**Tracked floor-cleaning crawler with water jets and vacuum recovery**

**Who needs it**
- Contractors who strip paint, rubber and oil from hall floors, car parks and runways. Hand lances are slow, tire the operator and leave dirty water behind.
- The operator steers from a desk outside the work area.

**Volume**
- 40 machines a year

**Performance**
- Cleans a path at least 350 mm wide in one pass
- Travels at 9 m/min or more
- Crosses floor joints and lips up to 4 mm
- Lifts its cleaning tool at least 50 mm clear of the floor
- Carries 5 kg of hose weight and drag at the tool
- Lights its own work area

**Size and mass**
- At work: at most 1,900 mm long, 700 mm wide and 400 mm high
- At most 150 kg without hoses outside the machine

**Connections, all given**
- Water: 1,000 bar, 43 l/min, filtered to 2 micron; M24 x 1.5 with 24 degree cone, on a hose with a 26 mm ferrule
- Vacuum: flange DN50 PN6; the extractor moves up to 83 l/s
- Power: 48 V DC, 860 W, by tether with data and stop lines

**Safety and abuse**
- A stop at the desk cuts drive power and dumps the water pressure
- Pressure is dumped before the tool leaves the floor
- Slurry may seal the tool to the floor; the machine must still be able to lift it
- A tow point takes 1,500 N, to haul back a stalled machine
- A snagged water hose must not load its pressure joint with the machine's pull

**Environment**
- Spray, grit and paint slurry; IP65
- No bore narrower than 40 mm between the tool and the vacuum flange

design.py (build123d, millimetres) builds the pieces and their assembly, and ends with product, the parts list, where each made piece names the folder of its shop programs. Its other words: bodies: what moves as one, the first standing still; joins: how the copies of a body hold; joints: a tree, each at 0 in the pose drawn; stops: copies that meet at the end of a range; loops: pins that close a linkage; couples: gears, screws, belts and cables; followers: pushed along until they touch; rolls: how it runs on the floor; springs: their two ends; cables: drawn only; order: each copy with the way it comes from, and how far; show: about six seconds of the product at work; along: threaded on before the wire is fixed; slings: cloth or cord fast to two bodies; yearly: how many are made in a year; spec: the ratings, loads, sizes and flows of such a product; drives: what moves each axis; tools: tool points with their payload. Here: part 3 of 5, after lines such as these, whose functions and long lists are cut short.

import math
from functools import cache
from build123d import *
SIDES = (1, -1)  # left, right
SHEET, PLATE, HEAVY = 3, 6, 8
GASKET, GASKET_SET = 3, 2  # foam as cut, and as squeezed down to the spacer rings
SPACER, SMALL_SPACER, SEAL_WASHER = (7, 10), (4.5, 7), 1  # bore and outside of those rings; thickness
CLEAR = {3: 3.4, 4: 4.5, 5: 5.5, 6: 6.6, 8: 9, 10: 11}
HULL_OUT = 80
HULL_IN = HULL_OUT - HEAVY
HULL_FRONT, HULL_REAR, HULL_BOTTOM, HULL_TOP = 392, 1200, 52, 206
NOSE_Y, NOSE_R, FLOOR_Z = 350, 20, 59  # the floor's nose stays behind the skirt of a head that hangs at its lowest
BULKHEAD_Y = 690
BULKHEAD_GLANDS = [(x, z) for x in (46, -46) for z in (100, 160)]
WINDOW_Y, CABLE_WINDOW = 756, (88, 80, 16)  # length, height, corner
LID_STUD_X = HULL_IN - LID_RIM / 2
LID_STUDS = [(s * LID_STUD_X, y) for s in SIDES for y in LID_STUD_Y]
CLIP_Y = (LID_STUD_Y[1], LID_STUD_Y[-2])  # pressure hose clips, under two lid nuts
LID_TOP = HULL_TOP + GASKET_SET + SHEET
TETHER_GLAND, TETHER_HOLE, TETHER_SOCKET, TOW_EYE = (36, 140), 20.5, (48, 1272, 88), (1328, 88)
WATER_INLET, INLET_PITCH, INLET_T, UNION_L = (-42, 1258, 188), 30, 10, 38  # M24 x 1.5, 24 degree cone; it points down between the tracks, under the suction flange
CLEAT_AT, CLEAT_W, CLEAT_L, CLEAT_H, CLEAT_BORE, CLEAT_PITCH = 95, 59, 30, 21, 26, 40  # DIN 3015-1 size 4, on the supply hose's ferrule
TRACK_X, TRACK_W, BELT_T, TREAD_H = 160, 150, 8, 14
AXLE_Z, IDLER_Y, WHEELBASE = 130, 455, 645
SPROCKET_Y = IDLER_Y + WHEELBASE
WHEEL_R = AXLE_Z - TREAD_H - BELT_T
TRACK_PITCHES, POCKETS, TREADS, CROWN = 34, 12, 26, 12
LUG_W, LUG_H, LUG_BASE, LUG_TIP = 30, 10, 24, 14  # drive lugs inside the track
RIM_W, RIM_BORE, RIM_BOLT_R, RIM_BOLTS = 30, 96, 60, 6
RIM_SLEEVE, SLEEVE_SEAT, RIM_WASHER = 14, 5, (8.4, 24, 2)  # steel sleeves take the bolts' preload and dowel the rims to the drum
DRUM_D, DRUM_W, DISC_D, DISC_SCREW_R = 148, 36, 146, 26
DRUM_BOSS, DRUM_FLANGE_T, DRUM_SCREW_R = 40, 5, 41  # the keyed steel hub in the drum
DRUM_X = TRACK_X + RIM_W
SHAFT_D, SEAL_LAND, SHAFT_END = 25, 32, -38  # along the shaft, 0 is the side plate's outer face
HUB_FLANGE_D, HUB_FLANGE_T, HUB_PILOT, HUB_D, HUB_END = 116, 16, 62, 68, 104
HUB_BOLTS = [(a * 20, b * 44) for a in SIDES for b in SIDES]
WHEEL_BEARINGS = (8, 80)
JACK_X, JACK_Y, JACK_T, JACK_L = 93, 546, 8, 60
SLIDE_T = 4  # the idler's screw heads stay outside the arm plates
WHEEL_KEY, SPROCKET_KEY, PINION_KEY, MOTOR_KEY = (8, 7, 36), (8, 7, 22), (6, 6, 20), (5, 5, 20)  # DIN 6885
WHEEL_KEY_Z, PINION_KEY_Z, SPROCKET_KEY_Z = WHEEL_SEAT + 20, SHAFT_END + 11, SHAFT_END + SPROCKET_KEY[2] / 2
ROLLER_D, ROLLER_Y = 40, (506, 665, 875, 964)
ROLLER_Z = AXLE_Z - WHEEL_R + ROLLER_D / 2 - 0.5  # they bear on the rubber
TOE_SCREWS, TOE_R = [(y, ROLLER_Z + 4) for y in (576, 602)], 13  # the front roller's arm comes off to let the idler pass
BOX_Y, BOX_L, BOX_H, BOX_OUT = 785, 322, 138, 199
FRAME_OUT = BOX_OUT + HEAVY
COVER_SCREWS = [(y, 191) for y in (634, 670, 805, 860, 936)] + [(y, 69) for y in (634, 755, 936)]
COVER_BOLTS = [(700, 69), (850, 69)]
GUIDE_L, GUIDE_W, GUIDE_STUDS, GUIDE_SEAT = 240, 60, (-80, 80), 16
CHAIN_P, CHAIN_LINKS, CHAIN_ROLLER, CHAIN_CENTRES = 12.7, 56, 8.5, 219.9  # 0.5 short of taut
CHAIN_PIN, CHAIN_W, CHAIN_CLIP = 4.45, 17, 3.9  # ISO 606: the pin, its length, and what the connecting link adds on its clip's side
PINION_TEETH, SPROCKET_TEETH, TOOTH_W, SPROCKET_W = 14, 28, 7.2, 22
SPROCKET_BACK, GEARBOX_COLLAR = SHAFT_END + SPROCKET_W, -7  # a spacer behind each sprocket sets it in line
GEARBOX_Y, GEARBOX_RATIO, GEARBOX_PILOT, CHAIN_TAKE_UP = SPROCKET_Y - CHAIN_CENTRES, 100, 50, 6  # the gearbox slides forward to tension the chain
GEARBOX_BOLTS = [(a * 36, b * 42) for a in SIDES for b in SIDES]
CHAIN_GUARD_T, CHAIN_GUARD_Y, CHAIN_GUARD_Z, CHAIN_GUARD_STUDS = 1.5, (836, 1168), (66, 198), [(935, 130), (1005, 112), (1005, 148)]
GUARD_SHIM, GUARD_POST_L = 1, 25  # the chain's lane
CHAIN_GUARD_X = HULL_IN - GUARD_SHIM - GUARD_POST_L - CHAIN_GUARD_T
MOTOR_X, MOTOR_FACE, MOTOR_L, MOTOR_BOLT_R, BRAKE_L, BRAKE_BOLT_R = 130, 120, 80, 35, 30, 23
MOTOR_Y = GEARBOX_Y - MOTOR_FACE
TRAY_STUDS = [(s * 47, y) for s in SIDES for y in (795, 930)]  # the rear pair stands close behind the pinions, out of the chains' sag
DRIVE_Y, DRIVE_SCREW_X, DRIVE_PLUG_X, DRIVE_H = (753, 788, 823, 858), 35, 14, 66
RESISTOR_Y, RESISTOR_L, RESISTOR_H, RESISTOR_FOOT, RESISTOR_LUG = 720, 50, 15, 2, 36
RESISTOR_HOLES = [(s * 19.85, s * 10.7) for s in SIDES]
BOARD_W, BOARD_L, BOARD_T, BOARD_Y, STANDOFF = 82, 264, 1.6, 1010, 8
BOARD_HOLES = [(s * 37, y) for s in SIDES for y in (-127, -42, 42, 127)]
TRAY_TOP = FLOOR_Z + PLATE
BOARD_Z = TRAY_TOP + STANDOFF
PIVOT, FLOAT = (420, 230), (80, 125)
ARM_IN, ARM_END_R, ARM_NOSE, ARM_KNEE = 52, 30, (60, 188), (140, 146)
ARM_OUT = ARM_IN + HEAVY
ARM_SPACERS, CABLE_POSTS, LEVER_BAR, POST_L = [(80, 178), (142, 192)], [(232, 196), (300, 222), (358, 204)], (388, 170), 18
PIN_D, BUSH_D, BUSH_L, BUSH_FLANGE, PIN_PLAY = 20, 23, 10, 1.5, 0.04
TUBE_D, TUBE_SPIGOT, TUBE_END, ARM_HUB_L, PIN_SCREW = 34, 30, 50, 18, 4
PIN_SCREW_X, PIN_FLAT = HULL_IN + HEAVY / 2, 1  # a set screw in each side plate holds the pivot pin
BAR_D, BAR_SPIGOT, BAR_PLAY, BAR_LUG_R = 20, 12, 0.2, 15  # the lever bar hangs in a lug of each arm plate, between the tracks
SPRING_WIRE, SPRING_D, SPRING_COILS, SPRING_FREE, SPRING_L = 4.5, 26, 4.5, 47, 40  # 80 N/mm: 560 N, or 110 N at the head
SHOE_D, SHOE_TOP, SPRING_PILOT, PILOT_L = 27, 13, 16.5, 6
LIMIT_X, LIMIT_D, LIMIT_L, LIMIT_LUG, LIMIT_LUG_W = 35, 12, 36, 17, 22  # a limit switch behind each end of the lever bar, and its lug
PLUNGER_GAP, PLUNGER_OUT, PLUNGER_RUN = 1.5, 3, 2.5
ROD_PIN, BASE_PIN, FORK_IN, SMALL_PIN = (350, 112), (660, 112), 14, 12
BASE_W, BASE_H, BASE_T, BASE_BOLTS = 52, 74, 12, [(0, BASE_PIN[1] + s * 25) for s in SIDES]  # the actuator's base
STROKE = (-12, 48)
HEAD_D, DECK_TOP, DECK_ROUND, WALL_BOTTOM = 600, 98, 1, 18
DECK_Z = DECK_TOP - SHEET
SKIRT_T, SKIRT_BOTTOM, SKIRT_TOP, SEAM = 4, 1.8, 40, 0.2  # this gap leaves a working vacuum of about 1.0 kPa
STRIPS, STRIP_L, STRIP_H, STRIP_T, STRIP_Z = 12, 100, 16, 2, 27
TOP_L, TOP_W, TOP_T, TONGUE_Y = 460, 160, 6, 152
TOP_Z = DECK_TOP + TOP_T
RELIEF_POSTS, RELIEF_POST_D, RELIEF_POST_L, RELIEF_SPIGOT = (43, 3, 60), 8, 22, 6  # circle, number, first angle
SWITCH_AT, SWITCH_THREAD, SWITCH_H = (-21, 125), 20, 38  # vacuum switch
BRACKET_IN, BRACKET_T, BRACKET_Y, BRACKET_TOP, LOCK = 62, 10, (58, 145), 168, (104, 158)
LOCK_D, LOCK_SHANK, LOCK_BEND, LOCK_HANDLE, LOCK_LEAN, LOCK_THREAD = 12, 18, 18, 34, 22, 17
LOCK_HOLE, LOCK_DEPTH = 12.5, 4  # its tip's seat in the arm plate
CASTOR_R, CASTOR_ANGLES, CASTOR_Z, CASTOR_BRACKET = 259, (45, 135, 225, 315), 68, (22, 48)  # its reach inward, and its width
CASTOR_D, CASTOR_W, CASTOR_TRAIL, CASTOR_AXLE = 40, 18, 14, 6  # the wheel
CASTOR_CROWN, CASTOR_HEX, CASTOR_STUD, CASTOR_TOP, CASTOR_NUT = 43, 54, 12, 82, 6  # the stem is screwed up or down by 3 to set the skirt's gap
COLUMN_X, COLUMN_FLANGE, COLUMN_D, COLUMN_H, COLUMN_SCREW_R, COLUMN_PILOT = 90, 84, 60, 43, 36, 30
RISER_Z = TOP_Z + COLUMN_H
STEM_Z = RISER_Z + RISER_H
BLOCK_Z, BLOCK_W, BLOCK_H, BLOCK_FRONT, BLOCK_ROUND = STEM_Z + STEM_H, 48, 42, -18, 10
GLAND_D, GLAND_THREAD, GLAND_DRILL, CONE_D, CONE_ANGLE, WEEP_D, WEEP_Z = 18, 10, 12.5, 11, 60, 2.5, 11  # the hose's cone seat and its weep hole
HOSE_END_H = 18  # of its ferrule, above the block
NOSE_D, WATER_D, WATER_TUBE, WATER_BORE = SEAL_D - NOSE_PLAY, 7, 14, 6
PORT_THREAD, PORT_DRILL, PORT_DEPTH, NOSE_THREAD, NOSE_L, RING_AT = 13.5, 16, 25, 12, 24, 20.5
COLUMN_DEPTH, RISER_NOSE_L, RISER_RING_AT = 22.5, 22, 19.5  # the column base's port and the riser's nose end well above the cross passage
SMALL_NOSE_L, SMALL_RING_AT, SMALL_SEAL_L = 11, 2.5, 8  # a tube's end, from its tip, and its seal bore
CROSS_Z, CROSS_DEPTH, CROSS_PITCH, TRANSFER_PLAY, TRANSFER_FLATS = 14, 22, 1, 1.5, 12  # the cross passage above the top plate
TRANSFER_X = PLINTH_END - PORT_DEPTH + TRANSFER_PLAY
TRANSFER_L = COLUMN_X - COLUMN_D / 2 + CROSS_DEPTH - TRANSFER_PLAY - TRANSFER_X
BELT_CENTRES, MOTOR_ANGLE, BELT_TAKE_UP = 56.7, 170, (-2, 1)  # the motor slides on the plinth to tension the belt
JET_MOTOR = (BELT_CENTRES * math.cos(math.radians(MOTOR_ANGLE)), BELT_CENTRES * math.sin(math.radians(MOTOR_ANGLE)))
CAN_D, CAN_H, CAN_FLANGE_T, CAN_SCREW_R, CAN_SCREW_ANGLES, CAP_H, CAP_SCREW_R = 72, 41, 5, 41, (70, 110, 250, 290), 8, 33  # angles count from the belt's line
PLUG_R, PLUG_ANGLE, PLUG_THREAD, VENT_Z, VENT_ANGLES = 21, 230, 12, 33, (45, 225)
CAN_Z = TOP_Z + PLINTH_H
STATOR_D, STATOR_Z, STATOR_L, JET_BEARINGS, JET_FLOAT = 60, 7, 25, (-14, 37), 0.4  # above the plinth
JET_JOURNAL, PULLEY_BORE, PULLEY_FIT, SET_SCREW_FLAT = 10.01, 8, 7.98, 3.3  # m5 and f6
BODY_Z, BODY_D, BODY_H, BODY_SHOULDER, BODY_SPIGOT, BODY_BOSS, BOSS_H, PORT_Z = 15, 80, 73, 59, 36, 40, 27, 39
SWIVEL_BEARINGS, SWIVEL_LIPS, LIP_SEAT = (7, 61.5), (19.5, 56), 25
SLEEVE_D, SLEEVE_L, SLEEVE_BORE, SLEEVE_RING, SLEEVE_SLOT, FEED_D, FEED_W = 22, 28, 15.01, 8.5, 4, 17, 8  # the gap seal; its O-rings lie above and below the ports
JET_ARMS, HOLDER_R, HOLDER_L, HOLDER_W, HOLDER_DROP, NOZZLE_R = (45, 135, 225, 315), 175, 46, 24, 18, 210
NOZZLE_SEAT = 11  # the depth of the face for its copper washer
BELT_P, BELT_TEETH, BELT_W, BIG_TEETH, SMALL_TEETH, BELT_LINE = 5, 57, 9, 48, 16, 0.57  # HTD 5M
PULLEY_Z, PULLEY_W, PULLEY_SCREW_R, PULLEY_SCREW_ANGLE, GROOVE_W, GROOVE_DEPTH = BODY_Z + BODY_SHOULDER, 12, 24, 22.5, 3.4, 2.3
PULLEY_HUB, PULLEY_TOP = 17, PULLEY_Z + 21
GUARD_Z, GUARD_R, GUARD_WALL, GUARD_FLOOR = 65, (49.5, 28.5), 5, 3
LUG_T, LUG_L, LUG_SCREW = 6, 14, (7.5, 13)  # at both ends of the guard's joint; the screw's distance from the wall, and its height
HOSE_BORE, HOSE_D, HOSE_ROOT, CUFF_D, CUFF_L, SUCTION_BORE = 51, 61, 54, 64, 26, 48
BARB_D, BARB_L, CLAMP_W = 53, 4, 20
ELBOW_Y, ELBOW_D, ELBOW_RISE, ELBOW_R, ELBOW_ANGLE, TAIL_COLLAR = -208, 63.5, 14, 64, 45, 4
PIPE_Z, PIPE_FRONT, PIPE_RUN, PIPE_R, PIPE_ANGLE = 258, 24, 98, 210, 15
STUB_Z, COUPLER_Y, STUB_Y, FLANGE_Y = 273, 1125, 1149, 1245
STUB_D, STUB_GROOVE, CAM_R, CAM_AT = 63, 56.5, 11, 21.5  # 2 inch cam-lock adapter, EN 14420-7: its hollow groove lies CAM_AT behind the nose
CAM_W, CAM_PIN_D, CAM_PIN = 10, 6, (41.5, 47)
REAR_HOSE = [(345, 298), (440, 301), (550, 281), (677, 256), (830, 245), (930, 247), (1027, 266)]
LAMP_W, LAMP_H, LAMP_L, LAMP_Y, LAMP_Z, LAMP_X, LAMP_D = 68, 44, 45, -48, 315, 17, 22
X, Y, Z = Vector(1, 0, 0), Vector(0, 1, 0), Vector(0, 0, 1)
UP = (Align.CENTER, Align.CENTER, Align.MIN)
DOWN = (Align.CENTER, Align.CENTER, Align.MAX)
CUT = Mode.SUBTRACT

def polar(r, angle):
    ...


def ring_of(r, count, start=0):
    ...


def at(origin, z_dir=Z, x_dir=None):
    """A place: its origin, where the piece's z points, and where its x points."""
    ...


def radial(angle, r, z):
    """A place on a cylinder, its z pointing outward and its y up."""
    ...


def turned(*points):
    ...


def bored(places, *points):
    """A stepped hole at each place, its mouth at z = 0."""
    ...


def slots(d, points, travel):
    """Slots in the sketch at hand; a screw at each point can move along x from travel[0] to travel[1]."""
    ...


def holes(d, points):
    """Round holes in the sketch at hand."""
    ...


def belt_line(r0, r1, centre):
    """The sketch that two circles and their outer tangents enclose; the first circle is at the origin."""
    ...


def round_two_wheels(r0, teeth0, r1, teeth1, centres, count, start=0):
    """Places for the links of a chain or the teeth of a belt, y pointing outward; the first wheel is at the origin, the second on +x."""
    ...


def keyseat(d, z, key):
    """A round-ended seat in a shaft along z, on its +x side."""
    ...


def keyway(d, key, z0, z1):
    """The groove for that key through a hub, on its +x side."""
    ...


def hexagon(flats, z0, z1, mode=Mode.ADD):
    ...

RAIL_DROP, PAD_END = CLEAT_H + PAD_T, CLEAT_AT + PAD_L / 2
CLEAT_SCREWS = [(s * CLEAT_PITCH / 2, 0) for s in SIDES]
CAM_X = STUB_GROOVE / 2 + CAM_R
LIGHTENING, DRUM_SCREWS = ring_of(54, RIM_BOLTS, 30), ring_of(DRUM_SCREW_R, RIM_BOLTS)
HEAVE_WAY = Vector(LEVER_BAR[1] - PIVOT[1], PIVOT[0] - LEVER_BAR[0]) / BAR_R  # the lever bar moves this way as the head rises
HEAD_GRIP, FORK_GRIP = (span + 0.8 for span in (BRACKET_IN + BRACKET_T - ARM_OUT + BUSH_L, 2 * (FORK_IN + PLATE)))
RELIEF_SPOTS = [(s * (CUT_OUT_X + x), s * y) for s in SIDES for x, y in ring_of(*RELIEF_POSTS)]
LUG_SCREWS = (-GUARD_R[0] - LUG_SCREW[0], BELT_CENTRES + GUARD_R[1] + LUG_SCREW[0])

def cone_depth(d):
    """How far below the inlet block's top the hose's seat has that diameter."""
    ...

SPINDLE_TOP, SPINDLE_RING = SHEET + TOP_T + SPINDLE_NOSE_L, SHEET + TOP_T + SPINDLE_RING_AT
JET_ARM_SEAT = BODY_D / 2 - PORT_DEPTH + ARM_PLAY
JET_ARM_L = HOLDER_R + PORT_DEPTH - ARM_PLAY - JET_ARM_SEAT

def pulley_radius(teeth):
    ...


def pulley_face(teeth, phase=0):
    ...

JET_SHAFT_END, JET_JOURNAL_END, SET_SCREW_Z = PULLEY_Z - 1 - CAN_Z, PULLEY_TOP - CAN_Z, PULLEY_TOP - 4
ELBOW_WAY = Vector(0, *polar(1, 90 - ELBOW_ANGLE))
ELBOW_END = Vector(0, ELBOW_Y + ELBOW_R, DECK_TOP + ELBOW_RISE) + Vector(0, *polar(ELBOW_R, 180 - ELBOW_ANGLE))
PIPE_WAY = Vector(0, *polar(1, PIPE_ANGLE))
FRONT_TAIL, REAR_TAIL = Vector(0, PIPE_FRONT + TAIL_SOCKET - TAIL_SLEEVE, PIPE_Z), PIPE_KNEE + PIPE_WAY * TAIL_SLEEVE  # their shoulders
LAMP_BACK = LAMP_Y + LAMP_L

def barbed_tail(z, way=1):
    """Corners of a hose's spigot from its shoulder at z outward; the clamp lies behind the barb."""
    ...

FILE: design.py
def make_angle_plug(length):
    """An M8 x 1 socket with its keyed plug; the cable leaves along x."""
    with BuildPart() as plug:
        turned((0, -length), (8, -length), (8, 0), (11, 0), (11, 10, 1.5), (0, 10))
        with Locations(at((0, 0, 5.5), X)):
            Cylinder(4, 16, align=UP)
    return plug.part


PLUG_AXIS, PLUG_REACH = 12, 28


def make_motor_plug():
    """An angled socket that swivels on its foot, with its keyed plug; the cable leaves along x."""
    with BuildPart() as plug:
        turned((0, -CAP_H), (PLUG_THREAD, -CAP_H), (PLUG_THREAD, 0), (18, 0), (18, PLUG_AXIS + 9, 3), (0, PLUG_AXIS + 9))
        with Locations(at((0, 0, PLUG_AXIS), X)):
            Cylinder(8, PLUG_REACH, align=UP)
    return plug.part


def make_hose_clip():
    """A P-clip; the hose runs along y, 20 to the +x side of the screw."""
    with BuildPart() as clip:
        with BuildSketch(Plane.XZ):
            with Locations((20, 10.5)):
                Circle(10.5)
            with Locations((-7, 0)):
                Rectangle(27, 1.2, align=(Align.MIN, Align.MIN))
            holes(18.2, [(20, 10.5)])
        extrude(amount=7, both=True)
        Hole(CLEAR[5] / 2)
    return clip.part


def make_cleat_shell():
    """Half of a pipe clamp; the hose runs along y, through z = 0."""
    with BuildPart() as shell:
        Box(CLEAT_W, CLEAT_L, CLEAT_H, align=UP)
        with Locations(at((0, 0, 0), Y)):
            Hole(CLEAT_BORE / 2)
        with Locations(*CLEAT_SCREWS):
            Hole(CLEAR[6] / 2)
    return shell.part


def make_cleat_plate():
    with BuildPart() as plate:
        with BuildSketch():
            RectangleRounded(CLEAT_W - 2, CLEAT_L, 3)
            holes(CLEAR[6], CLEAT_SCREWS)
        extrude(amount=SHEET)
    return plate.part


# ---------------------------------------------------------------- bought: running gear and drives
def make_track():
    """The idler's axis is z and the sprocket lies along x. Staggered chevron treads outside, crowned at the edges; a row of drive lugs inside."""
    around = lambda r, count, start: round_two_wheels(r, POCKETS * count / TRACK_PITCHES, r, POCKETS * count / TRACK_PITCHES, WHEELBASE, count, start)
    edge, back, ends = TRACK_W / 2 - 1, WHEEL_R + BELT_T, Location((WHEELBASE / 2, 0))
    with BuildPart() as crown:
        with BuildSketch():
            with Locations(ends):
                SlotCenterToCenter(WHEELBASE, 2 * (back + TREAD_H))
        extrude(amount=TRACK_W / 2, both=True)
        chamfer(crown.edges().filter_by(lambda e: abs(e.center().Z) > edge), CROWN)
    with BuildPart() as track:
        for side in SIDES:
            with BuildSketch(*[Plane(p * at((0, 0, 0), Y, X)) for p in around(back - 6, TREADS, side / 4)]):
                Polygon(*[(v, side * u) for v, u in ((-28, edge), (-28, 36), (-6, 3), (31, 3), (31, 10), (18, 42), (18, edge))], align=None)
            extrude(amount=TREAD_H + 7, taper=12)
        add(crown.part, mode=Mode.INTERSECT)
        with BuildSketch():
            with Locations(ends):
                SlotCenterToCenter(WHEELBASE, 2 * back)
                SlotCenterToCenter(WHEELBASE, 2 * WHEEL_R, mode=CUT)
        extrude(amount=TRACK_W / 2, both=True)
        with BuildSketch():
            with Locations(*around(WHEEL_R, TRACK_PITCHES, 0)):
                Polygon((-LUG_BASE / 2, 1), (-LUG_TIP / 2, -LUG_H), (LUG_TIP / 2, -LUG_H), (LUG_BASE / 2, 1), align=None)
        extrude(amount=LUG_W / 2, both=True)
    return track.part


def pitch_radius(teeth):
    return CHAIN_P / 2 / math.sin(math.pi / teeth)


def make_chain_wheel(teeth, bore, hub, key):
    """Hub from z = 0, teeth at the far end; keyway and set screw on +x."""
    r = pitch_radius(teeth)
    with BuildPart() as wheel:
        with BuildSketch(Plane.XY.offset(SPROCKET_W - TOOTH_W)):
            Circle(r + 2.6)
            with PolarLocations(r, teeth, 90):
                Circle(CHAIN_ROLLER / 2 + 0.02, mode=CUT)
                Polygon((-1.5, -3.95), (4, -6), (4, 6), (-1.5, 3.95), align=None, mode=CUT)
        extrude(amount=TOOTH_W)
        Cylinder(hub / 2, SPROCKET_W, align=UP)
        Hole(bore / 2)
        keyway(bore, key, 0, SPROCKET_W)
        with Locations(at((0, 0, 8), X)):
            Cylinder(3, hub, align=UP, mode=CUT)
    return wheel.part


def make_chain():
    """The large sprocket's axis is z, and the pinion lies along x; the connecting link's clip faces -z, toward the guard."""
    big, small = pitch_radius(SPROCKET_TEETH), pitch_radius(PINION_TEETH)
    pins = round_two_wheels(big, SPROCKET_TEETH, small, PINION_TEETH, CHAIN_CENTRES, CHAIN_LINKS)
    with BuildPart() as chain:
        for z in (-7, 4):
            with BuildSketch(Plane.XY.offset(z)):
                add(belt_line(big + 4, small + 4, (CHAIN_CENTRES, 0)))
                add(belt_line(big - 4, small - 4, (CHAIN_CENTRES, 0)), mode=CUT)
                with Locations(*pins):
                    Circle(5.9)
            extrude(amount=3)
        with Locations(*pins):
            Cylinder(CHAIN_ROLLER / 2, 8)
            Cylinder(CHAIN_PIN / 2, CHAIN_W)
        with Locations(*[p * Pos(0, 0, -CHAIN_CLIP) for p in pins[CHAIN_LINKS // 4:][:2]]):
            Cylinder(CHAIN_PIN / 2, CHAIN_W)
    return chain.part


def make_gearbox_case():
    """Output along -z from its flange; the motor comes from -x."""
    axis = MOTOR_X - HULL_OUT
    with BuildPart() as case:
        with BuildSketch():
            RectangleRounded(100, 100, 8)
            slots(CLEAR[6], GEARBOX_BOLTS, (0, CHAIN_TAKE_UP))
        extrude(amount=HEAVY)
        with BuildSketch():
            RectangleRounded(68, 68, 8)
        extrude(amount=axis + 36)
        Cylinder(GEARBOX_PILOT / 2, 6, align=DOWN)
        with Locations(at((0, 0, axis), -X)):
            Cylinder(31, MOTOR_FACE, align=UP)
        face = at((-MOTOR_FACE, 0, axis), -X)
        with Locations(face):
            Box(64, 64, 12, align=DOWN)
            with Locations(*ring_of(MOTOR_BOLT_R, 4, 45)):
                Hole(2, 11)
        bored([face], (0, 0), (50, 0), (50, -3.5), (26.2, -3.5), (26.2, -40.1), (12.2, -40.1), (12.2, -MOTOR_FACE), (0, -MOTOR_FACE))
        bored([Pos(0, 0, 0)], (0, -6), (25.1, -6), (25.1, 5.9), (36.1, 5.9), (36.1, 20.1), (20.1, 20.1), (20.1, axis + 15), (0, axis + 15))
    return case.part


def make_gearbox_input():
    """z = 0 is the motor's face, and the motor lies on +z."""
    with BuildPart() as hub:
        turned((14, -5), (26, -5), (26, -40), (12, -40), (12, 10.2 - MOTOR_FACE), (0, 10.2 - MOTOR_FACE), (0, -30), (14, -30))
        keyway(14, MOTOR_KEY, -30, -5)
    return hub.part


def make_gearbox_output():
    with BuildPart() as shaft:
        turned((0, SHAFT_END), (20, SHAFT_END, 1), (20, GEARBOX_COLLAR), (25, GEARBOX_COLLAR), (25, 6), (36, 6), (36, 20), (20, 20), (20, MOTOR_X - HULL_OUT + 14), (0, MOTOR_X - HULL_OUT + 14))
        keyseat(20, PINION_KEY_Z, PINION_KEY)
    return shaft.part


def make_track_motor():
    with BuildPart() as motor:
        with BuildSketch():
            RectangleRounded(60, 60, 4)
            holes(CLEAR[4], ring_of(MOTOR_BOLT_R, 4, 45))
        extrude(amount=7)
        Cylinder(30, MOTOR_L, align=UP)
        Cylinder(24.98, 3, align=DOWN)
        with Locations((0, 34, MOTOR_L - 22)):
            Box(22, 12, 20)  # socket for phases and Hall sensors
        bored([Pos(0, 0, 0)], (0, -3), (14.1, -3), (14.1, 9.9), (34, 9.9), (34, MOTOR_L - 11.9), (8.1, MOTOR_L - 11.9), (8.1, MOTOR_L), (0, MOTOR_L))
        with Locations(*[(*p, MOTOR_L) for p in ring_of(BRAKE_BOLT_R, 3)]):
            Hole(1.5, 8)
    return motor.part


def make_track_rotor():
    with BuildPart() as rotor:
        turned((0, -30), (14, -30, 0.5), (14, 10), (33, 10), (33, MOTOR_L - 12), (8, MOTOR_L - 12), (8, MOTOR_L + 14), (0, MOTOR_L + 14))
        with Locations((6.5, 0, -18)):
            Box(*MOTOR_KEY)
    return rotor.part


def make_brake():
    with BuildPart() as brake:
        turned((18, 0), (56, 0), (56, BRAKE_L, 1), (18, BRAKE_L), (18, 8.1), (40, 8.1), (40, 3.9), (18, 3.9))
        with Locations((0, 30, BRAKE_L / 2)):
            Box(12, 10, 14)  # socket
        with Locations(*ring_of(BRAKE_BOLT_R, 3)):
            Hole(CLEAR[3] / 2)
    return brake.part


def make_brake_disc():
    with BuildPart() as disc:
        turned((8, 2), (16, 2), (16, 4), (38, 4), (38, 8), (16, 8), (16, 13), (8, 13))
    return disc.part


ACTUATOR_L = BASE_PIN[0] - ROD_PIN[0]


def actuator_eye(z, neck):
    with BuildSketch(Plane.YZ) as eye:
        with Locations((0, z)):
            Circle(13)
        with Locations((0, z + neck / 2)):
            Rectangle(26, abs(neck))
        holes(SMALL_PIN + 2, [(0, z)])
    extrude(eye.sketch, FORK_IN - 0.3, both=True)


def make_actuator():
    """Its rear eye is at the origin, the rod comes out along z, and the motor lies on +y."""
    with BuildPart() as case:
        actuator_eye(0, 24)
        with BuildSketch(Plane.XY.offset(24)):
            with Locations((0, 23.5)):
                SlotCenterToCenter(47, 52, rotation=90)
        extrude(amount=44)
        turned((0, 60), (44, 60), (44, 244), (47, 244), (47, 258, 2), (25.1, 258), (25.1, 160 + STROKE[1]), (34, 160 + STROKE[1]), (34, 140 + STROKE[0]), (0, 140 + STROKE[0]))
        with Locations((0, 47, 68)):
            Cylinder(23.5, 105, align=UP)
        with Locations(at((26, 47, 46), X)):
            Cylinder(6, 8, align=UP)  # socket
    return case.part


def make_actuator_rod():
    with BuildPart() as rod:
        turned((0, 140), (33.9, 140), (33.9, 160), (25, 160), (25, ACTUATOR_L - 20), (0, ACTUATOR_L - 20))
        hexagon(24, ACTUATOR_L - 34, ACTUATOR_L - 24)
        actuator_eye(ACTUATOR_L, -21)
    return rod.part


def make_drive():
    with BuildPart() as drive:
        Box(82, 34, 3, align=UP)
        Box(58, 30, DRIVE_H - 10, align=UP)
        with Locations(*[(s * DRIVE_PLUG_X, 0) for s in SIDES]):
            Box(20, 12, DRIVE_H, align=UP)  # keyed plugs: motor, and supply with CAN
        with Locations(*[(s * DRIVE_SCREW_X, 0) for s in SIDES]):
            Hole(CLEAR[4] / 2)
    return drive.part


def make_brake_resistor():
    """Wire-wound in an aluminium case, with a foot at two corners and a solder lug at each end."""
    with BuildPart() as resistor:
        Box(RESISTOR_L, RESISTOR_H - 1, RESISTOR_H, align=UP)
        with Locations(*RESISTOR_HOLES):
            Box(10, 8, RESISTOR_FOOT, align=UP)
            Hole(1.6)
        with Locations(at((0, 0, RESISTOR_H / 2), X)):
            Cylinder(1.5, 2 * RESISTOR_LUG)
    return resistor.part


PLUNGER_COLLAR = 8

def make_limit_switch():
    """A threaded barrel; the plunger stands out of its end at z = 0."""
    room = PLUNGER_COLLAR - PLUNGER_OUT
    with BuildPart() as switch:
        turned((5.06, 0), (LIMIT_D, 0, 0.6), (LIMIT_D, LIMIT_L, 0.6), (0, LIMIT_L), (0, room + 4 + PLUNGER_RUN), (7.06, room + 4 + PLUNGER_RUN), (7.06, room), (5.06, room))
    return switch.part


def make_switch_plunger():
    with BuildPart() as plunger:
        turned((0, 0), (5, 0, 1), (5, PLUNGER_COLLAR), (7, PLUNGER_COLLAR), (7, PLUNGER_COLLAR + 4), (0, PLUNGER_COLLAR + 4))
    return plunger.part


def make_vacuum_switch():
    """Its flush diaphragm is at the end of the thread."""
    with BuildPart() as switch:
        turned((0, -TOP_T - SHEET), (SWITCH_THREAD, -TOP_T - SHEET, 0.8), (SWITCH_THREAD, 0), (28, 0), (28, SWITCH_H - 8, 2), (12, SWITCH_H - 8), (12, SWITCH_H), (0, SWITCH_H))
        hexagon(30, 0, 10)
    return switch.part


PIGTAIL = (26, 18)


def make_tether_socket():
    """The tether plugs in from -z, and the pigtail leaves along x."""
    with BuildPart() as socket:
        turned((18, -28), (24, -28), (24, 0), (34, 0), (34, 5), (28, 5), (28, 30, 4), (0, 30), (0, -10), (18, -10))
        with Locations(at((0, 0, PIGTAIL[1]), X)):
            Cylinder(9, PIGTAIL[0], align=UP)
    return socket.part


# ---------------------------------------------------------------- bought: head
def make_stator():
    with BuildPart() as stator:
        turned((35, 0), (38, 0), (38, -3), (55, -3), (55, 0), (STATOR_D, 0), (STATOR_D, STATOR_L), (55, STATOR_L), (55, STATOR_L + 4), (38, STATOR_L + 4), (38, STATOR_L), (35, STATOR_L))
    return stator.part


def make_motor_pulley():
    with BuildPart() as pulley:
        extrude(pulley_face(SMALL_TEETH, 180 / SMALL_TEETH), PULLEY_W)
        with Locations((0, 0, -1), (0, 0, PULLEY_W)):
            Cylinder(16, 1, align=UP)
        Cylinder(PULLEY_HUB / 2, PULLEY_TOP - PULLEY_Z, align=UP)
        Hole(PULLEY_BORE / 2)
        with Locations(at((0, 0, SET_SCREW_Z - PULLEY_Z), X)):
            Cylinder(2, 12, align=UP, mode=CUT)
    return pulley.part


def make_toothed_belt():
    big, small = pulley_radius(BIG_TEETH), pulley_radius(SMALL_TEETH)
    with BuildPart() as belt:
        with BuildSketch():
            add(belt_line(big + 1.7, small + 1.7, (BELT_CENTRES, 0)))
            add(belt_line(big, small, (BELT_CENTRES, 0)), mode=CUT)
            with Locations(*round_two_wheels(big - 0.5, BIG_TEETH, small - 0.5, SMALL_TEETH, BELT_CENTRES, BELT_TEETH)):
                Circle(1.5)
        extrude(amount=BELT_W)
    return belt.part


def make_nozzle():
    """Its tip presses a copper washer onto the holder's seat, with 20 Nm; the hexagon stays clear."""
    tip_z = 1 - NOZZLE_SEAT
    with BuildPart() as nozzle:
        hexagon(12, 0.6, 6)
        turned((0, tip_z), (8.6, tip_z), (8.6, -7), (10, -7), (10, 0.6), (9, 6), (8, 8), (0, 8))
        bored([Pos(0, 0, 0)], (0, tip_z), (4, tip_z), (4, 3), (0.75, 6), (0.75, 8), (0, 8))
    return nozzle.part


def make_hose_end():
    """A coned nipple with a collar, and the ferrule that is swaged on the hose; z = 0 is the inlet block's top."""
    with BuildPart() as end:
        turned((WATER_BORE, -cone_depth(8)), (8, -cone_depth(8)), (CONE_D, -GLAND_DRILL), (CONE_D, -11.5), (15, -11.5), (15, -8), (CONE_D, -8), (CONE_D, 8), (20, 8), (20, HOSE_END_H, 1),
               (WATER_BORE, HOSE_END_H))
    return end.part


def make_hose_gland():
    """It turns freely on the nipple, and presses on its collar with 50 Nm."""
    with BuildPart() as gland:
        turned((0, -8), (GLAND_D, -8, 0.8), (GLAND_D, 1), (0, 1))
        hexagon(22, 1, 7)
        Hole(CONE_D / 2 + 0.1)
    return gland.part


def make_water_coupling():
    """A bulkhead union on the hose; its M24 x 1.5 end with the 24 degree cone points to -z."""
    with BuildPart() as union:
        hexagon(27, 0, 8)
        turned((0, -UNION_L), (24, -UNION_L, 1), (24, 8), (22, 8), (22, 34, 1), (0, 34))
        bored([Pos(0, 0, 0)], (0, -UNION_L), (18.3, -UNION_L), (15, 8 - UNION_L), (WATER_D, 8 - UNION_L), (WATER_D, 34), (0, 34))
    return union.part


def make_castor():
    """The stem, with the fixed half of the sealed swivel bearing; z = 0 is the floor."""
    with BuildPart() as stem:
        turned((0, CASTOR_CROWN - 2), (18, CASTOR_CROWN - 2), (18, CASTOR_CROWN), (12, CASTOR_CROWN), (12, CASTOR_HEX - 2), (32, CASTOR_HEX - 2), (32, CASTOR_HEX, 1),
               (CASTOR_STUD, CASTOR_HEX), (CASTOR_STUD, CASTOR_TOP, 1), (0, CASTOR_TOP))
        hexagon(17, CASTOR_HEX, CASTOR_HEX + 5)
    return stem.part


def make_castor_fork():
    """With its axle; the wheel trails along y."""
    crown, half = CASTOR_CROWN + 0.05, CASTOR_W / 2 + 0.2
    with BuildPart() as fork:
        with BuildSketch(Plane.YZ):
            with Locations((CASTOR_TRAIL, CASTOR_D / 2)):
                Circle(7)
            Polygon((-12, crown + 1), (CASTOR_TRAIL - 5, CASTOR_D / 2 - 4), (CASTOR_TRAIL + 6, CASTOR_D / 2 + 2), (12, crown + 1), align=None)
        extrude(amount=half + 2, both=True)
        Box(2 * half, 2 * CASTOR_D, CASTOR_HEX, align=UP, mode=CUT)
        turned((12.06, crown), (34, crown), (34, CASTOR_HEX - 2.05, 1), (12.06, CASTOR_HEX - 2.05))
        with Locations(at((0, CASTOR_TRAIL, CASTOR_D / 2), X)):
            Cylinder(CASTOR_AXLE / 2, CASTOR_W + 8)
    return fork.part


def make_castor_wheel():
    with BuildPart() as wheel:
        turned((CASTOR_AXLE + 0.06, -CASTOR_W / 2), (CASTOR_D, -CASTOR_W / 2, 2), (CASTOR_D, CASTOR_W / 2, 2), (CASTOR_AXLE + 0.06, CASTOR_W / 2))
    return wheel.part


def make_lamp():
    with BuildPart() as lamp:
        with BuildSketch(Plane.XZ):
            with BuildLine():
                Polyline((0, 5), (0, -20), (LAMP_D / 2, -20), (LAMP_D / 2, 1))
                RadiusArc((LAMP_D / 2, 1), (0, 5), -17.2)
            make_face()
        revolve(axis=Axis.Z)
    return lamp.part


ELBOW_TAP = 28  # height of the gauge tapping


def make_elbow():
    with BuildPart() as elbow:
        with BuildLine(Plane.YZ):
            Line((0, 0), (0, ELBOW_RISE))
            JernArc((0, ELBOW_RISE), (0, 1), ELBOW_R, -ELBOW_ANGLE)
        with BuildSketch():
            Circle(ELBOW_D / 2)
            Circle(ELBOW_D / 2 - 2, mode=CUT)
        sweep()
        turned((ELBOW_D - 4, 0), (ELBOW_D + 5, 0), (ELBOW_D + 5, 2, 1), (ELBOW_D - 4, 2))
        with Locations(radial(-15, ELBOW_D / 2 - 2.2, ELBOW_TAP)):
            Cylinder(4.5, 4, align=UP)
            Cylinder(2, 10, mode=CUT)
    return elbow.part


def corrugated_hose(path, pitch):
    """Ribs between two moulded cuffs, on a smooth bore."""
    length = path.length
    free = length - 2 * CUFF_L
    count = round((free - 4) / pitch)
    step = (free - 4) / count
    rib = ((0, HOSE_ROOT), (0.2, HOSE_ROOT + 1), (0.36, HOSE_D - 1), (0.5, HOSE_D), (0.64, HOSE_D - 1), (0.8, HOSE_ROOT + 1))
    stations = [(0, CUFF_D), (CUFF_L, CUFF_D), *[(CUFF_L + 2 + (k + f) * step, d) for k in range(count) for f, d in rib],
                (length - CUFF_L - 2, HOSE_ROOT), (length - CUFF_L, CUFF_D), (length, CUFF_D)]
    ring = lambda s, d: Wire.make_circle(d / 2, Plane(path.position_at(s / length), X, path.tangent_at(s / length)))
    add(Solid.make_loft([ring(s, d) for s, d in stations], ruled=True))
    add(Solid.make_loft([ring(s, HOSE_BORE) for s in (0, *[CUFF_L + k * free / count for k in range(count + 1)], length)], ruled=True), mode=CUT)


HOSE_START = ELBOW_END + ELBOW_WAY * TAIL_COLLAR


def make_front_hose():
    corner = HOSE_START + ELBOW_WAY * ((PIPE_Z - HOSE_START.Z) / ELBOW_WAY.Z)
    with BuildLine() as path:
        FilletPolyline(HOSE_START, corner, FRONT_TAIL, radius=140)
    with BuildPart() as hose:
        corrugated_hose(path.wire(), 11)
    return hose.part


def make_rear_hose():
    start, end = REAR_TAIL + PIPE_WAY * CUFF_L, Vector(0, COUPLER_Y - CUFF_L, STUB_Z)
    with BuildLine() as path:
        Line(REAR_TAIL, start)
        Spline(start, *[(0, y, z) for y, z in REAR_HOSE], end, tangents=(PIPE_WAY, Y))
        Line(end, end + Y * CUFF_L)
    with BuildPart() as hose:
        corrugated_hose(path.wire(), 13)
    return hose.part


def make_hose_clamp():
    """A band, drawn 0.3 into the cuff, with a bolt through two trunnions on +x."""
    r = CUFF_D / 2 - 0.3
    with BuildPart() as clamp:
        with BuildSketch():
            Circle(r + 1)
            with Locations(*[(r + 3.5, s * 11) for s in SIDES]):
                Circle(5)
            Circle(r, mode=CUT)
        extrude(amount=CLAMP_W)
        with Locations(at((r + 4.5, 16, CLAMP_W / 2), Y)):
            Cylinder(3, 40, align=DOWN)
            with Locations((0, 0, -1)):
                Cylinder(4.5, 7, align=UP)
    return clamp.part


COUPLER_SEAT, CAM_GASKET, CAM_GASKET_SET = STUB_Y - COUPLER_Y, (50.8, 66.7, 6.4), 5.6


def make_cam_coupler():
    """Hose shank on -z, socket on +z; on each side a window and two ears for a cam arm."""
    floor, mouth, cam_z = COUPLER_SEAT - CAM_GASKET_SET, COUPLER_SEAT + 40, COUPLER_SEAT + CAM_AT
    with BuildPart() as coupler:
        turned(*barbed_tail(0, -1)[::-1], (64, 0, 1), (64, floor - 8), (73, floor - 4), (73, mouth, 1), (STUB_D + 0.2, mouth, 1), (STUB_D + 0.2, COUPLER_SEAT + 1), (67, COUPLER_SEAT + 1),
               (67, floor), (SUCTION_BORE, floor))
        with Locations(*[(s * CAM_PIN[0], 0, cam_z) for s in SIDES]):
            Box(14, 2 * CAM_W, 20)
            Box(26, CAM_W + 0.4, 2 * CAM_R + 2, mode=CUT)
        with Locations(*[at((s * CAM_PIN[0], 0, CAM_PIN[1]), Y) for s in SIDES]):
            Hole(CAM_PIN_D / 2, 2 * CAM_W)
    return coupler.part


def make_cam_arm(side):
    """It lies shut, just past centre, with its pull ring hanging."""
    with BuildPart() as arm:
        with BuildSketch(Plane.XZ):
            with Locations((side * CAM_X, COUPLER_SEAT + CAM_AT)):
                Circle(CAM_R)
            with Locations((side * 43, 2)):
                Rectangle(6, COUPLER_SEAT + CAM_AT - 6, align=(Align.CENTER, Align.MIN))
            holes(CAM_PIN_D + 0.04, [(side * CAM_PIN[0], CAM_PIN[1])])
        extrude(amount=CAM_W / 2, both=True)
        with Locations(at((side * 43, 14, 8), X)):
            Torus(13, 1.6)
    return arm.part


def make_cam_pin():
    with BuildPart() as pin:
        turned((0, -CAM_W), (CAM_PIN_D, -CAM_W, 0.4), (CAM_PIN_D, CAM_W, 0.4), (0, CAM_W))
    return pin.part


# ---------------------------------------------------------------- places
def upright(x, thickness, y=0, z=0, sides=SIDES):
    """Places for a plate that stands along the robot with its inner face at x, on each side."""
    return [at((x if s > 0 else -x - thickness, y, z), X) for s in sides]


def along(places, z, flip=False):
    """Further along each place's own axis."""
    return [p * Pos(0, 0, z) * Rot(180 * flip, 0, 0) for p in places]


def each(places, points, z=0, flip=False):
    return [p * Pos(*q, z) * Rot(180 * flip, 0, 0) for p in places for q in points]


def outward(x, points):
    return [at((s * x, y, z), X * s) for s in SIDES for y, z in points]


def key_on(places, d, z, key):
    return [p * at((d / 2 - key[1] / 2 - 0.5, 0, z), X, Z) for p in places]


WHEELS = [(s, y) for y in (SPROCKET_Y, IDLER_Y) for s in SIDES]  # left and right sprocket, left and right idler
HUBS = [at((s * HULL_OUT, y, AXLE_Z), X * s) for s, y in WHEELS]
SHAFTS = [at((s * HULL_OUT, y, AXLE_Z), X * s, Z) for s, y in WHEELS]
DRUMS = along(SHAFTS, DRUM_X - HULL_OUT)
GEARBOXES = outward(HULL_OUT, [(GEARBOX_Y, AXLE_Z)])
OUTPUTS = [at((s * HULL_OUT, GEARBOX_Y, AXLE_Z), X * s, Z) for s in SIDES]
MOTORS = [at((s * MOTOR_X, MOTOR_Y, AXLE_Z), -Y) for s in SIDES]
ROLLERS = outward(FRAME_OUT, [(y, ROLLER_Z) for y in ROLLER_Y])
GUIDES = [at((s * TRACK_X, BOX_Y, AXLE_Z + v * BOX_H / 2), Z * v, Y) for s in SIDES for v in SIDES]
FORK_PINS = [at((FORK_IN + PLATE, *p), X) for p in (BASE_PIN, ROD_PIN)]
HEAD_PINS = outward(BRACKET_IN + BRACKET_T, [FLOAT])
CAN = [Pos(*JET_MOTOR, CAN_Z) * Rot(0, 0, MOTOR_ANGLE)]
MOTOR_PLUG = CAN[0] * Pos(*polar(PLUG_R, PLUG_ANGLE), CAN_H + CAP_H) * Rot(0, 0, 90 - MOTOR_ANGLE)
BODY = [Pos(0, 0, BODY_Z) * Rot(0, 0, JET_ARMS[0])]
HOLDERS = [Rot(0, 0, a) * Pos(HOLDER_R, 0, BODY_Z + PORT_Z) for a in JET_ARMS]
SMALL_PULLEY = Pos(*JET_MOTOR, PULLEY_Z) * Rot(0, 0, MOTOR_ANGLE)
TRANSFER = [at((TRANSFER_X, 0, TOP_Z + CROSS_Z), X)]
ARMS = [radial(a, JET_ARM_SEAT, BODY_Z + PORT_Z) for a in JET_ARMS]
WATER_RINGS = [*[at((COLUMN_X, 0, z + s * ring), Z * s) for z, s, ring in ((RISER_Z, -1, RISER_RING_AT), (STEM_Z, -1, RING_AT), (BLOCK_Z, 1, RING_AT))],
               Pos(0, 0, DECK_Z + SPINDLE_RING)]  # z points to the water
TUBE_RINGS = [q for tubes, length in ((TRANSFER, TRANSFER_L), (ARMS, JET_ARM_L)) for p in tubes for q in along([p], SMALL_RING_AT, True) + along([p], length - SMALL_RING_AT)]
LAMP = [at((0, LAMP_BACK, LAMP_Z), -Y)]
CASTORS = [Pos(*polar(CASTOR_R, a)) for a in CASTOR_ANGLES]
CASTOR_WHEELS = [p * at((0, CASTOR_TRAIL, CASTOR_D / 2), X) for p in CASTORS]
POSTS = [Pos(*p, DECK_Z - RELIEF_POST_L) for p in RELIEF_SPOTS]
GUARD = [Pos(0, 0, GUARD_Z) * Rot(0, 0, MOTOR_ANGLE)]
LUG_SEATS = [GUARD[0] * at((x, LUG_T, LUG_SCREW[1]), Y) for x in LUG_SCREWS]
COVER_X, CHAIN_X = FRAME_OUT + GASKET_SET, HULL_OUT + SHAFT_END + SPROCKET_W - TOOTH_W / 2
CLIPS = [(-LID_STUD_X, y) for y in CLIP_Y]
GUIDE_SPOTS = [(x, 0) for x in GUIDE_STUDS]
WHEEL_RINGS = [p * Pos(0, 0, z) for p in HUBS for z in WHEEL_BEARINGS]
SWIVEL_RINGS = [BODY[0] * Pos(0, 0, z) for z in SWIVEL_BEARINGS]
SLEEVE_RINGS = along(BODY, PORT_Z - SLEEVE_RING) + along(BODY, PORT_Z + SLEEVE_RING, True)
MOTOR_RINGS = [CAN[0] * Pos(0, 0, z) for z in JET_BEARINGS]
INLET = [at(WATER_INLET, (0, *polar(-1, -INLET_PITCH)))]
CLEAT = [INLET[0] * at((0, 0, -CLEAT_AT), Y)]
SOCKET = [at(TETHER_SOCKET, -Y)]
GUARD_STUDS = along(outward(HULL_IN, CHAIN_GUARD_STUDS), 0, True)
BASE_SEATS = [at((x, BULKHEAD_Y + PLATE, z), Y) for x, z in BASE_BOLTS]
SHOE = [at((0, *LEVER_BAR), (0, HEAVE_WAY.X, HEAVE_WAY.Y))]
PRESS_WAY = -Vector(0, HEAVE_WAY.X, HEAVE_WAY.Y)
LIMITS = [at((s * LIMIT_X, *LEVER_BAR), PRESS_WAY, X * s) for s in SIDES]
PLUNGER_TIP = BAR_D / 2 + PLUNGER_GAP
RESISTOR = [Pos(0, RESISTOR_Y, TRAY_TOP)]
COUPLER = [at((0, COUPLER_Y, STUB_Z), Y)]
CUFFS = [at(HOSE_START, ELBOW_WAY, -X), at(FRONT_TAIL, -Y, -X), at(REAR_TAIL, PIPE_WAY), at((0, COUPLER_Y, STUB_Z), -Y, Z)]  # x points to the clamp's bolt

PLACES = {
    "Tub": [Pos(0, 0, FLOOR_Z)],
    "Side plate": upright(HULL_IN, HEAVY),
    "Bulkhead": [at((0, BULKHEAD_Y + PLATE, 0), -Y)],
    "Lid rim": [Pos(0, 0, HULL_TOP - PLATE)],
    "Lid stud": [Pos(*p, HULL_TOP) for p in LID_STUDS],
    "Lid spacer": [Pos(*p, HULL_TOP) for p in LID_STUDS],
    "Lid gasket": [Pos(0, 0, HULL_TOP)],
    "Lid": [Pos(0, 0, LID_TOP - SHEET)],
    "Lid nut": [Pos(*p, LID_TOP + 1.2 * (p in CLIPS)) for p in LID_STUDS],
    "Hose clip": [Pos(*p, LID_TOP) for p in CLIPS],
    "Actuator base": [at((0, BULKHEAD_Y, 0), -Y)],
    "Base seal": BASE_SEATS,
    "Base bolt": along(BASE_SEATS, SEAL_WASHER),
    "Actuator lug": upright(FORK_IN, PLATE, *BASE_PIN),
    "Jack lug": [at((s * JACK_X, JACK_Y, AXLE_Z), Y, X * s) for s in SIDES],
    "Jack screw": [at((s * JACK_X, IDLER_Y + HUB_FLANGE_D / 2 + JACK_L, AXLE_Z), Y, Z) for s in SIDES],
    "Jack nut": [at((s * JACK_X, JACK_Y + JACK_T, AXLE_Z), Y, Z) for s in SIDES],
    "Rear post": [at((0, HULL_REAR + PLATE, 0), -Y)],
    "Tether anchor": [at((-PLATE / 2, 0, 0), X)],
    "Socket lug": along(SOCKET, -PLATE),
    "Inlet lug": along(INLET, -INLET_T),
    "Inlet cheek": upright(HULL_IN, HEAVY, sides=(-1,)),
    "Cleat pad": along(CLEAT, -RAIL_DROP),
    "Cleat shell": along(CLEAT, 0, True) + CLEAT,
    "Cleat plate": along(CLEAT, CLEAT_H),
    "Cleat screw": each(CLEAT, CLEAT_SCREWS, CLEAT_H + SHEET),
    "Tether socket": SOCKET,
    "Water coupling": INLET,
    "Panel nut": [p * Rot(0, 0, 30) for p in along(SOCKET, -PLATE, True) + along(INLET, -INLET_T, True)],
    "Tether gland": [at((TETHER_GLAND[0], HULL_REAR, TETHER_GLAND[1]), Y)],
    "Gland nut": [at((TETHER_GLAND[0], HULL_REAR - SHEET, TETHER_GLAND[1]), -Y)],
    "Bulkhead gland": [at((x, BULKHEAD_Y, z), -Y) for x, z in BULKHEAD_GLANDS[1::2]],
    "Small gland": [at((x, BULKHEAD_Y, z), -Y) for x, z in BULKHEAD_GLANDS[::2]],
    "Window edging": upright(HULL_IN, HEAVY, WINDOW_Y, AXLE_Z),
    "Suction stub": [at((0, STUB_Y, STUB_Z), Y)],
    "Suction flange": [at((0, FLANGE_Y, STUB_Z), Y)],
    "Cam coupler": COUPLER,
    "Cam gasket": along(COUPLER, COUPLER_SEAT - CAM_GASKET_SET),
    "Left cam arm": COUPLER,
    "Right cam arm": COUPLER,
    "Cam pin": [Pos(s * CAM_PIN[0], COUPLER_Y + CAM_PIN[1], STUB_Z) for s in SIDES],
    "Box wall": [at((s * HULL_OUT, BOX_Y, AXLE_Z + v * BOX_H / 2), Z * -v, Y * (s * v)) for s in SIDES for v in SIDES],
    "Box frame": upright(BOX_OUT, HEAVY),
    "Roller arm": upright(BOX_OUT - HEAVY, HEAVY),
    "Roller arm screw": outward(FRAME_OUT, TOE_SCREWS),
    "Box gasket": upright(FRAME_OUT, GASKET),
    "Box cover": upright(COVER_X, SHEET),
    "Screw spacer": outward(FRAME_OUT, COVER_SCREWS),
    "Screw seal": outward(COVER_X + SHEET, COVER_SCREWS),
    "Cover screw": outward(COVER_X + SHEET + SEAL_WASHER, COVER_SCREWS),
    "Bolt spacer": outward(FRAME_OUT, COVER_BOLTS),
    "Bolt seal": outward(COVER_X + SHEET, COVER_BOLTS),
    "Cover bolt": outward(COVER_X + SHEET + SEAL_WASHER, COVER_BOLTS),
    "Track guide": GUIDES,
    "Guide stud": each(GUIDES, GUIDE_SPOTS),
    "Guide washer": each(GUIDES, GUIDE_SPOTS, GUIDE_SEAT),
    "Guide nut": each(GUIDES, GUIDE_SPOTS, GUIDE_SEAT + 1.6),
    "Tray": [Pos(0, 0, FLOOR_Z)],
    "Tray stud": [Pos(*p, FLOOR_Z) for p in TRAY_STUDS],
    "Tray washer": [Pos(*p, TRAY_TOP) for p in TRAY_STUDS],
    "Tray nut": [Pos(*p, TRAY_TOP + 1) for p in TRAY_STUDS],
    "Motor drive": [Pos(0, y, TRAY_TOP) for y in DRIVE_Y],
    "Drive screw": [Pos(s * DRIVE_SCREW_X, y, TRAY_TOP + 3) for y in DRIVE_Y for s in SIDES],
    "Brake resistor": RESISTOR,
    "Resistor screw": each(RESISTOR, RESISTOR_HOLES, RESISTOR_FOOT),
    "Standoff": [Pos(x, BOARD_Y + y, TRAY_TOP) for x, y in BOARD_HOLES],
    "Interface board": [Pos(0, BOARD_Y, BOARD_Z)],
    "Board screw": [Pos(x, BOARD_Y + y, BOARD_Z + BOARD_T) for x, y in BOARD_HOLES],
    "Gearbox": GEARBOXES,
    "Gearbox input": MOTORS,
    "Gearbox output": OUTPUTS,
    "Gearbox screw": each(GEARBOXES, GEARBOX_BOLTS, HEAVY),
    "Track motor": MOTORS,
    "Track motor rotor": MOTORS,
    "Track motor screw": each(MOTORS, ring_of(MOTOR_BOLT_R, 4, 45), 7),
    "Brake": along(MOTORS, MOTOR_L),
    "Brake disc": along(MOTORS, MOTOR_L),
    "Brake screw": each(MOTORS, ring_of(BRAKE_BOLT_R, 3), MOTOR_L + BRAKE_L),
    "Pinion": along(OUTPUTS, SHAFT_END),
    "Pinion spacer": along(OUTPUTS, SPROCKET_BACK),
    "Pinion key": key_on(OUTPUTS, 20, PINION_KEY_Z, PINION_KEY),
    "Chain wheel": along(SHAFTS[:2], SHAFT_END),
    "Sprocket spacer": along(SHAFTS[:2], SPROCKET_BACK),
    "Chain wheel key": key_on(SHAFTS[:2], SHAFT_D, SPROCKET_KEY_Z, SPROCKET_KEY),
    "Hub set screw": [p * at((d / 2 + key[1] / 2 - 0.5 + 8, 0, SHAFT_END + 8), X) for places, d, key in ((OUTPUTS, 20, PINION_KEY), (SHAFTS[:2], SHAFT_D, SPROCKET_KEY)) for p in places],
    "Chain": [at((s * CHAIN_X, SPROCKET_Y, AXLE_Z), X * s, -Y) for s in SIDES],
    "Chain guard": upright(CHAIN_GUARD_X, CHAIN_GUARD_T),
    "Chain guard stud": GUARD_STUDS,
    "Chain guard spacer": GUARD_STUDS,
    "Chain guard post": along(GUARD_STUDS, GUARD_SHIM),
    "Chain guard screw": along(GUARD_STUDS, HULL_IN - CHAIN_GUARD_X),
    "Wheel housing": HUBS[:2] + [p * Rot(0, 0, 90) for p in HUBS[2:]],
    "Housing O-ring": along(HUBS[:2], 0.8),
    "Housing washer": each(HUBS[:2], HUB_BOLTS, HUB_FLANGE_T),
    "Housing screw": each(HUBS[:2], HUB_BOLTS, HUB_FLANGE_T + 1.6),
    "Idler screw": each(HUBS[2:], HUB_BOLTS, -HEAVY - SLIDE_T, True),
    "Slide block": along(HUBS[2:], -HEAVY - SLIDE_T),
    "Wheel bearing inner": WHEEL_RINGS,
    "Wheel bearing outer": WHEEL_RINGS,
    "Bearing spacer": along(HUBS, WHEEL_BEARINGS[0] + 15),
    "Housing circlip": along(HUBS, WHEEL_BEARINGS[0] - 2),
    "Shaft circlip": along(HUBS, WHEEL_BEARINGS[0] - 1.2),
    "Wheel seal": along(HUBS, HUB_END - 7),
    "Idler cap": along(HUBS[2:], 1 - HEAVY),
    "Drive shaft": SHAFTS[:2],
    "Idler shaft": SHAFTS[2:],
    "Wheel key": key_on(SHAFTS, SHAFT_D, WHEEL_KEY_Z, WHEEL_KEY),
    "Drum": DRUMS,
    "Drum hub": DRUMS,
    "Drum screw": each(DRUMS, DRUM_SCREWS, -DRUM_FLANGE_T, True),
    "Rim half": [p * Pos(0, 0, -RIM_W) * Rot(flip, 0, 0) for p in DRUMS for flip in (0, 180)],
    "Rim sleeve": each(DRUMS, ring_of(RIM_BOLT_R, RIM_BOLTS), SLEEVE_SEAT, True),
    "Rim washer": each(DRUMS, ring_of(RIM_BOLT_R, RIM_BOLTS), -2 * RIM_W, True),
    "Rim bolt": each(DRUMS, ring_of(RIM_BOLT_R, RIM_BOLTS), -2 * RIM_W - RIM_WASHER[2], True),
    "Face disc": along(DRUMS, DRUM_W),
    "Disc screw": each(DRUMS, ring_of(DISC_SCREW_R, 4), DRUM_W + SHEET),
    "Wheel washer": along(DRUMS, DRUM_W + SHEET),
    "Wheel bolt": along(DRUMS, DRUM_W + SHEET + 2.5),
    "Track": [at((s * TRACK_X, IDLER_Y, AXLE_Z), X) for s in SIDES],
    "Roller": ROLLERS,
    "Roller bush": [q for p in ROLLERS for q in along([p], 1.1, True) + along([p], 18.9)],
    "Roller screw": ROLLERS,
    "Roller spacer": outward(BOX_OUT, [(ROLLER_Y[0], ROLLER_Z)]),
    "Roller nut": along(outward(BOX_OUT, [(y, ROLLER_Z) for y in ROLLER_Y[1:]]), 0, True),
    "Actuator": [at((0, *BASE_PIN), -Y)],
    "Actuator rod": [at((0, *BASE_PIN), -Y)],
    "Eye bush": [at((-12.5, *p), X) for p in (BASE_PIN, ROD_PIN)],
    "Actuator pin": FORK_PINS,
    "Actuator circlip": along(FORK_PINS, -FORK_GRIP - 0.05, True),
    "Arm plate": upright(ARM_IN, HEAVY),
    "Lever plate": upright(FORK_IN, PLATE),
    "Pivot tube": [at((0, *PIVOT), X)],
    "Arm hub": outward(ARM_IN, [PIVOT]),
    "Spring bridge": [SHOE[0] * Pos(0, HEAVY / 2, SHOE_TOP + SPRING_L) * Rot(90, 0, 0)],
    "Spring shoe": SHOE,
    "Switch lug": along(LIMITS, LIMIT_LUG),

    "Limit switch": along(LIMITS, PLUNGER_TIP + PLUNGER_OUT),
    "Switch plunger": along(LIMITS, PLUNGER_TIP),
    "Switch nut": along(LIMITS, LIMIT_LUG + PLATE),
    "Heave spring": along(SHOE, SHOE_TOP),
    "Lever bar": [at((0, *LEVER_BAR), X)],
    "Arm spacer": [at((0, *p), X) for p in ARM_SPACERS],
    "Cable post": along(outward(ARM_IN, CABLE_POSTS), 0, True),
    "Spacer screw": outward(ARM_OUT, ARM_SPACERS + CABLE_POSTS),
    "Lever washer": outward(ARM_OUT, [LEVER_BAR]),
    "Lever screw": outward(ARM_OUT + 1.6, [LEVER_BAR]),
    "Pivot bush": outward(TUBE_END, [PIVOT]) + outward(ARM_IN + ARM_HUB_L, [PIVOT]) + outward(ARM_OUT, [FLOAT]),
    "Pivot pin": [at((0, *PIVOT), X, Z)],
    "Pin screw": [Pos(s * PIN_SCREW_X, PIVOT[0], PIVOT[1] + PIN_D / 2 - PIN_FLAT + 16) for s in SIDES],
    "Head pin": HEAD_PINS,
    "Pin circlip": along(HEAD_PINS, -HEAD_GRIP - 0.05, True),
    "Deck": [Pos(0, 0, DECK_Z)],
    "Shroud wall": [Pos(0, 0, WALL_BOTTOM)],
    "Top plate": [Pos(0, 0, DECK_TOP)],
    "Head bracket": upright(BRACKET_IN, BRACKET_T),
    "Float lock": [at((ARM_OUT - LOCK_DEPTH, *LOCK), X, (0, *polar(1, -90 - LOCK_LEAN)))],
    "Castor bracket": [Rot(0, 0, a) * Pos(CASTOR_R, 0, CASTOR_Z) for a in CASTOR_ANGLES],
    "Castor web": [radial(a, CASTOR_R - CASTOR_BRACKET[0] + 2, CASTOR_Z + HEAVY) for a in CASTOR_ANGLES],
    "Castor": CASTORS,
    "Castor fork": CASTORS,
    "Castor wheel": CASTOR_WHEELS,
    "Castor nut": along(CASTORS, CASTOR_Z, True),
    "Skirt": [Pos(0, 0, SKIRT_BOTTOM)],
    "Skirt strip": [Pos(0, 0, STRIP_Z) * Rot(0, 0, 360 * k / STRIPS) for k in range(STRIPS)],
